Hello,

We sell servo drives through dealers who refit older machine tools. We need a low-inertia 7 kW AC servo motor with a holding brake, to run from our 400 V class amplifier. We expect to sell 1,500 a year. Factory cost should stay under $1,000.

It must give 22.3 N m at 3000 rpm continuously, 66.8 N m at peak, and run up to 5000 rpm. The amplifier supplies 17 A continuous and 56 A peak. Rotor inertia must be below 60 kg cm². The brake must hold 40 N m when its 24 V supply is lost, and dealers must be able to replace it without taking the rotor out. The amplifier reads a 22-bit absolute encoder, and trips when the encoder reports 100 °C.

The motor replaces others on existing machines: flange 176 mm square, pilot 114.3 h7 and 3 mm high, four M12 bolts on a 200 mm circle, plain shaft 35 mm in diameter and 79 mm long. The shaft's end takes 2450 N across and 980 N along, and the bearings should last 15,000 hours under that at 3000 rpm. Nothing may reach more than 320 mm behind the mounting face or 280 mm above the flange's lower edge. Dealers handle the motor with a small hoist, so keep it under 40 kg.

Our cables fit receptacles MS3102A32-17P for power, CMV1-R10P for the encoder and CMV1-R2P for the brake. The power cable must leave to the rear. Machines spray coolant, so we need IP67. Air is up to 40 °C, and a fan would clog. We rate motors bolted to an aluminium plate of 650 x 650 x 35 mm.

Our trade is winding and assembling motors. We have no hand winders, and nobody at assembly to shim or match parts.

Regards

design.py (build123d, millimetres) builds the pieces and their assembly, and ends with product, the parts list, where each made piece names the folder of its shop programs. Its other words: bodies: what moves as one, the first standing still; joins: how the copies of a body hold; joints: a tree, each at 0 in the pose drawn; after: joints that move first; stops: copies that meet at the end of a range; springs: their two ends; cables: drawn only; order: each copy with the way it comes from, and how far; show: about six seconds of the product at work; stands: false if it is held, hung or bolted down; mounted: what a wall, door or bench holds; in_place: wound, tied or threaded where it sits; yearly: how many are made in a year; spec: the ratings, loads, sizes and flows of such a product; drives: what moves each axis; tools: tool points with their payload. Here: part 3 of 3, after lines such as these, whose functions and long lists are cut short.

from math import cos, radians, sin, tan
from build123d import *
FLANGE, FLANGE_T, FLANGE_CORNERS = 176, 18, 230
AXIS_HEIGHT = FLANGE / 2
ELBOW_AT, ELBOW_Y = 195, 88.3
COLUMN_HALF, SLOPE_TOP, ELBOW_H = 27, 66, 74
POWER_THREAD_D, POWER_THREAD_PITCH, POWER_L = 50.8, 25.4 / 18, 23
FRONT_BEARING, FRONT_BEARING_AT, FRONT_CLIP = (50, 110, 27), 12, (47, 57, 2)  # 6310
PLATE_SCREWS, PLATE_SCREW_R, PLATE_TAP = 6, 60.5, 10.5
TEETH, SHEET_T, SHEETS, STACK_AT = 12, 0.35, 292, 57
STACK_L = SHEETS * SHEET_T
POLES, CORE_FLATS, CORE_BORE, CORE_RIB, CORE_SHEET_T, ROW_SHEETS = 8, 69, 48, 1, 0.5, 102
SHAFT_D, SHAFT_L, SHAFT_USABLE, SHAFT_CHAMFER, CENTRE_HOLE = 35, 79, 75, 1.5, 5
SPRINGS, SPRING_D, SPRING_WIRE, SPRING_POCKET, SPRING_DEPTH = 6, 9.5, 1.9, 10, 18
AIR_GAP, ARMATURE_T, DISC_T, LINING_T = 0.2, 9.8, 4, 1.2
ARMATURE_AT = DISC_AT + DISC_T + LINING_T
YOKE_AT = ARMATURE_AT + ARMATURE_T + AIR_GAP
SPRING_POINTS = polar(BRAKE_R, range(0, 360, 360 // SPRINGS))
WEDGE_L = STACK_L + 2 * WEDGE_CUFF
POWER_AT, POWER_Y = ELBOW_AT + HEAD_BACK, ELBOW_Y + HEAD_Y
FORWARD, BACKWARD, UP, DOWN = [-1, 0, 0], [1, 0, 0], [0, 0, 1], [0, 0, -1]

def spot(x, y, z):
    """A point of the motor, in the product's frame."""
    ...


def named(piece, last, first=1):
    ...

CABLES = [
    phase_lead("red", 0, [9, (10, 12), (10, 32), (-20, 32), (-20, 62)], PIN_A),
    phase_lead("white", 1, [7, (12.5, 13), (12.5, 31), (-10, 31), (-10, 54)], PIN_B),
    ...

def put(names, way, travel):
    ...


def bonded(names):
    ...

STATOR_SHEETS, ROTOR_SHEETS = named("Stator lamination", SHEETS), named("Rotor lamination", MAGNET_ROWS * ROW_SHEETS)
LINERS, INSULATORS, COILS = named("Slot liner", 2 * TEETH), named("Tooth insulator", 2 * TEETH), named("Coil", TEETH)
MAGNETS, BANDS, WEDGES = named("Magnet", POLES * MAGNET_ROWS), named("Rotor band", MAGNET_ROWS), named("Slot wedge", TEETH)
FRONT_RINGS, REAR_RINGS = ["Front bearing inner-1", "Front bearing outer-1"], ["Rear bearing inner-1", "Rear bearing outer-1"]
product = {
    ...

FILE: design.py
    "joins": [
        # Both stacks are bonded by the sheet's own varnish; the wound stator is impregnated, and the frame shrunk onto it at 150 C
        *bonded(STATOR_SHEETS), *bonded(ROTOR_SHEETS),
        *[[sheet, "Frame-1", "press"] for sheet in STATOR_SHEETS],
        *[[sheet, "Shaft-1", "press"] for sheet in ROTOR_SHEETS],
        *[[liner, COILS[k % TEETH], "glue"] for k, liner in enumerate(LINERS)],
        *[[wedge, liner, "glue"] for wedge, liner in zip(WEDGES, LINERS)],
        *[[COILS[k % TEETH], cap, "linked"] for k, cap in enumerate(INSULATORS)],
        *[[cap, STATOR_SHEETS[-1 if k < TEETH else 0], "glue"] for k, cap in enumerate(INSULATORS)],
        *[[coil, "Ring board-1", "solder"] for coil in COILS], ["Power header-1", "Ring board-1", "solder"],
        # A magnet is bonded to all the sheets under it, and joined here to the middle one
        *[[magnet, ROTOR_SHEETS[k // POLES * ROW_SHEETS + ROW_SHEETS // 2], "glue"] for k, magnet in enumerate(MAGNETS)],
        *[[BANDS[k // POLES], magnet, "glue"] for k, magnet in enumerate(MAGNETS)],
        *[[name, "Shaft-1", "press"] for name in (*named("Balance ring", 2), "Brake hub-1", "Front bearing inner-1", "Rear bearing inner-1")],
        ["Balance ring-1", ROTOR_SHEETS[0], "glue"], ["Balance ring-2", ROTOR_SHEETS[-1], "glue"],
        ["Brake lining-1", "Brake disc-1", "overmould"],
        ["Brake coil-1", "Brake bobbin-1", "linked"], ["Brake bobbin-1", "Brake yoke-1", "glue"],
        ["Oil seal-1", "Seal cover-1", "press"], ["Lead grommet-1", "Rear bracket-1", "press"], ["Header gasket-1", "Rear bracket-1", "glue"],
        *[[name, "Frame-1", "press"] for name in named("Dowel", 2)],
        *[[name, "Encoder body-1", "press"] for name in named("Board dowel", 2)],
        ["Encoder bearing inner-1", "Encoder spindle-1", "press"],
        # Both outer rings are bonded into the body with an epoxy for 150 C, cured at 60 C
        *[[name, "Encoder body-1", "glue"] for name in named("Encoder bearing outer", 2)],
        # The rear bearing and the disc's hub are bonded under a weight of 8 N, which preloads both encoder bearings
        ["Encoder bearing inner-2", "Encoder spindle-1", "glue"],
        ["Disc hub-1", "Encoder spindle-1", "glue"], ["Code disc-1", "Disc hub-1", "glue"], ["Turn count magnet-1", "Encoder spindle-1", "glue"],
        ["Encoder LED-1", "Encoder body-1", "glue"], ["Encoder header-1", "Encoder board-1", "solder"],
    ],
    "joints": [
        {"name": "shaft", "type": "hinge", "on": "stator", "moves": "rotor", "at": spot(0, 0, FRONT_BEARING_AT), "axis": BACKWARD, "after": {"brake": AIR_GAP}},
        {"name": "brake", "type": "slide", "on": "stator", "moves": "armature", "at": spot(0, 0, ARMATURE_AT), "axis": BACKWARD, "range": [0, AIR_GAP]},
    ],
    "stops": [{"joint": "brake", "at": 0, "between": ["Armature-1", "Brake lining-1"]}, {"joint": "brake", "at": AIR_GAP, "between": ["Armature-1", "Brake yoke-1"]}],
    "springs": [{"copy": f"Brake spring-{k + 1}", "from": ["armature", spot(*point, YOKE_AT - AIR_GAP)], "to": ["stator", spot(*point, YOKE_AT + SPRING_DEPTH)]}
                for k, point in enumerate(SPRING_POINTS)],
    # The winding gives 22.7 N m at 17 A and 68 at 56 A, and 400 V at 5000 rpm. The springs press with 1660 N and hold 50 N m or more.
    # Hot and at 21.6 V, the brake coil pulls with 3180 N, and still with 1820 N when wear has doubled the gap.
    "drives": [
        {"joint": "shaft", "by": ["Coil-1", "Magnet-1"], "rated": 22.3, "peak": 66.8, "speed": 30000, "brake": True},
    ],
    "tools": [{"on": "Shaft-1", "at": spot(0, 0, -SHAFT_L), "payload_kg": 250}],  # 2450 N across the shaft's end
    "cables": CABLES,
    "order": [
        {"group": "front end", "steps": [{"put": ["Front bracket-1"]}, put("Front O-ring-1", BACKWARD, 20)]},
        {"group": "brake coil", "steps": [{"put": ["Brake bobbin-1"]}, {"put": ["Brake coil-1"], "in_place": "wound"}]},
        {"group": "lined disc", "steps": [{"put": ["Brake disc-1"]}, put("Brake lining-1", BACKWARD, 10)]},
        {"group": "fitted board", "steps": [{"put": ["Encoder board-1"]}, put("Encoder header-1", BACKWARD, 10)]},
        {"group": "fitted ring", "steps": [{"put": ["Ring board-1"]}, put("Power header-1", BACKWARD, 10)]},
        # The four leads are soldered to the receptacle on the bench, drawn through elbow and grommet, and given their plug and lug
        {"group": "wired elbow", "steps": [
            {"put": ["Connector elbow-1"]}, put("Elbow gasket-1", DOWN, 10), put("Power gasket-1", BACKWARD, 10),
            put("Power receptacle-1", BACKWARD, 20), put(named("Power screw", 4), BACKWARD, 30)]},
        {"group": "wound stator", "steps": [
            *[put(sheet, BACKWARD, 5) for sheet in STATOR_SHEETS],
            put(LINERS, BACKWARD, STACK_L + 10), put(INSULATORS[:TEETH], BACKWARD, 10), put(INSULATORS[TEETH:], FORWARD, 10),
            {"put": COILS, "in_place": "wound"}, put(WEDGES, BACKWARD, WEDGE_L + 15), put("@fitted ring", BACKWARD, 10)]},

        {"group": "rotor", "steps": [
            {"put": ["Shaft-1"]}, put("Balance ring-1", BACKWARD, 190),
            *[put(sheet, BACKWARD, 190) for sheet in ROTOR_SHEETS[:ROW_SHEETS]], put(MAGNETS[:POLES], BACKWARD, 60),
            *[put(sheet, BACKWARD, 135) for sheet in ROTOR_SHEETS[ROW_SHEETS:]], put(MAGNETS[POLES:], BACKWARD, 60), put("Balance ring-2", BACKWARD, 75),
            *[{"put": [band], "in_place": "wound"} for band in BANDS],
            put(REAR_RINGS, BACKWARD, 70), put("Rear circlip-1", BACKWARD, 50), put("Key-1", [0, 1, 0], 15), put("Brake hub-1", BACKWARD, 50),
            put("Bearing plate-1", FORWARD, 130), put(FRONT_RINGS, FORWARD, 125), put("Front circlip-1", FORWARD, 95),
            put("@front end", FORWARD, 125), put(named("Plate screw", PLATE_SCREWS), BACKWARD, 20)]},
        {"group": "brake magnet", "steps": [{"put": ["Brake yoke-1"]}, put("@brake coil", FORWARD, 25), put(named("Brake spring", SPRINGS), FORWARD, 25)]},
        {"group": "rear end", "steps": [
            {"put": ["Rear bracket-1"]}, put("Rear O-ring-1", FORWARD, 25), put("Header gasket-1", FORWARD, 20), put("Wave washer-1", FORWARD, 25)]},
        {"group": "sealed cover", "steps": [{"put": ["Brake cover-1"]}, put("Cover O-ring-1", FORWARD, 15)]},
        {"group": "spindle", "steps": [{"put": ["Encoder spindle-1"]}, put(["Encoder bearing inner-1", "Encoder bearing outer-1"], BACKWARD, 20)]},
        # The code disc is pushed true to 0.002 under a microscope before its glue is cured. The finished encoder is run
        # against a master, and keeps the errors that remain in a table
        {"group": "encoder", "steps": [
            {"put": ["Encoder body-1"]}, put("Encoder LED-1", FORWARD, 20), put(named("Board dowel", 2), BACKWARD, 10), put("@spindle", FORWARD, 25),
            put(["Encoder bearing inner-2", "Encoder bearing outer-2"], BACKWARD, 20), put("Disc hub-1", BACKWARD, 10), put("Code disc-1", BACKWARD, 10),
            put("Turn count magnet-1", BACKWARD, 10), put("@fitted board", BACKWARD, 10), put(named("Board screw", 3), BACKWARD, 10)]},
        {"group": "wired cover", "steps": [
            {"put": ["Encoder cover-1"]}, put("Signal gasket-1", UP, 10), put("Encoder receptacle-1", UP, 15), put(named("Signal screw", 4), UP, 25),
            put("Cover gasket-1", FORWARD, 10)]},
        {"put": ["Frame-1"]}, put("@wound stator", FORWARD, 180), put("Dowel-1", FORWARD, 15), put("Dowel-2", BACKWARD, 15),
        put("@rear end", BACKWARD, 40), put(named("Rear screw", 4), BACKWARD, 55),
        # The rotor goes in with both its bearings, held between centres; the rear centre reaches in through the end shield
        put("@rotor", FORWARD, 220), put(named("Front screw", 4), FORWARD, 40),
        put("Seal gasket-1", FORWARD, 90), put("Seal cover-1", FORWARD, 95), put(named("Centre screw", 4), FORWARD, 20),
        put(["Oil seal-1", "Seal spring-1"], FORWARD, 90),
        # Plug and brake are fitted from the open back, where they can be seen
        put("Power plug-1", BACKWARD, 55), put("Lead grommet-1", UP, 10), put("Earth lug-1", UP, 10), put("Earth screw-1", UP, 20),
        put("@wired elbow", UP, 20), put(named("Elbow screw", 4), UP, 90),
        put("@lined disc", BACKWARD, 50), put("Armature-1", BACKWARD, 45), put(named("Brake sleeve", 3), BACKWARD, 45),
        put("@brake magnet", BACKWARD, 35), put(named("Brake screw", 3), BACKWARD, 55),
        put("@sealed cover", BACKWARD, 20), put(named("Brake cover screw", 4), BACKWARD, 20),
        put("Signal gasket-2", BACKWARD, 10), put("Brake receptacle-1", BACKWARD, 15), put(named("Signal screw", 8, 5), BACKWARD, 35),
        # The coupling's tongue enters before the encoder's pilot, so that the encoder can be turned to find its slot
        put("Coupling-1", BACKWARD, 20), put("@encoder", BACKWARD, 15), put(named("Encoder screw", 3), BACKWARD, 25),
        put("Encoder plug-1", UP, 8), put("@wired cover", BACKWARD, 30), put(named("Cover screw", 4), BACKWARD, 30),
    ],
    "show": [
        {"move": {"brake": AIR_GAP}, "seconds": 0.4},
        {"move": {"shaft": 180}, "seconds": 0.8}, {"move": {"shaft": -90}, "seconds": 1}, {"move": {"shaft": 1440}, "seconds": 3.4},
        {"move": {"brake": 0}, "seconds": 0.4},
    ],
    "stands": False,
    "mounted": ["Front bracket-1"],
    "spec": {
        "grams": 35000, "size": [SHAFT_L + POWER_AT + POWER_L, FLANGE, AXIS_HEIGHT + ELBOW_Y + ELBOW_H],
        "volts": 400, "watts": 7000, "ip": 67,
        "mates": [["Front bracket-1", "PCD 200"], ["Frame-1", "M8"]],
        "loads": [{"on": "Shaft-1", "newtons": 2450, "way": [0, 0, -1], "at": spot(0, 0, -SHAFT_L)},
                  {"on": "Shaft-1", "newtons": 980, "way": BACKWARD, "at": spot(0, 0, -SHAFT_L)}, {"joint": "shaft", "newton_metres": 66.8}],
    },
}
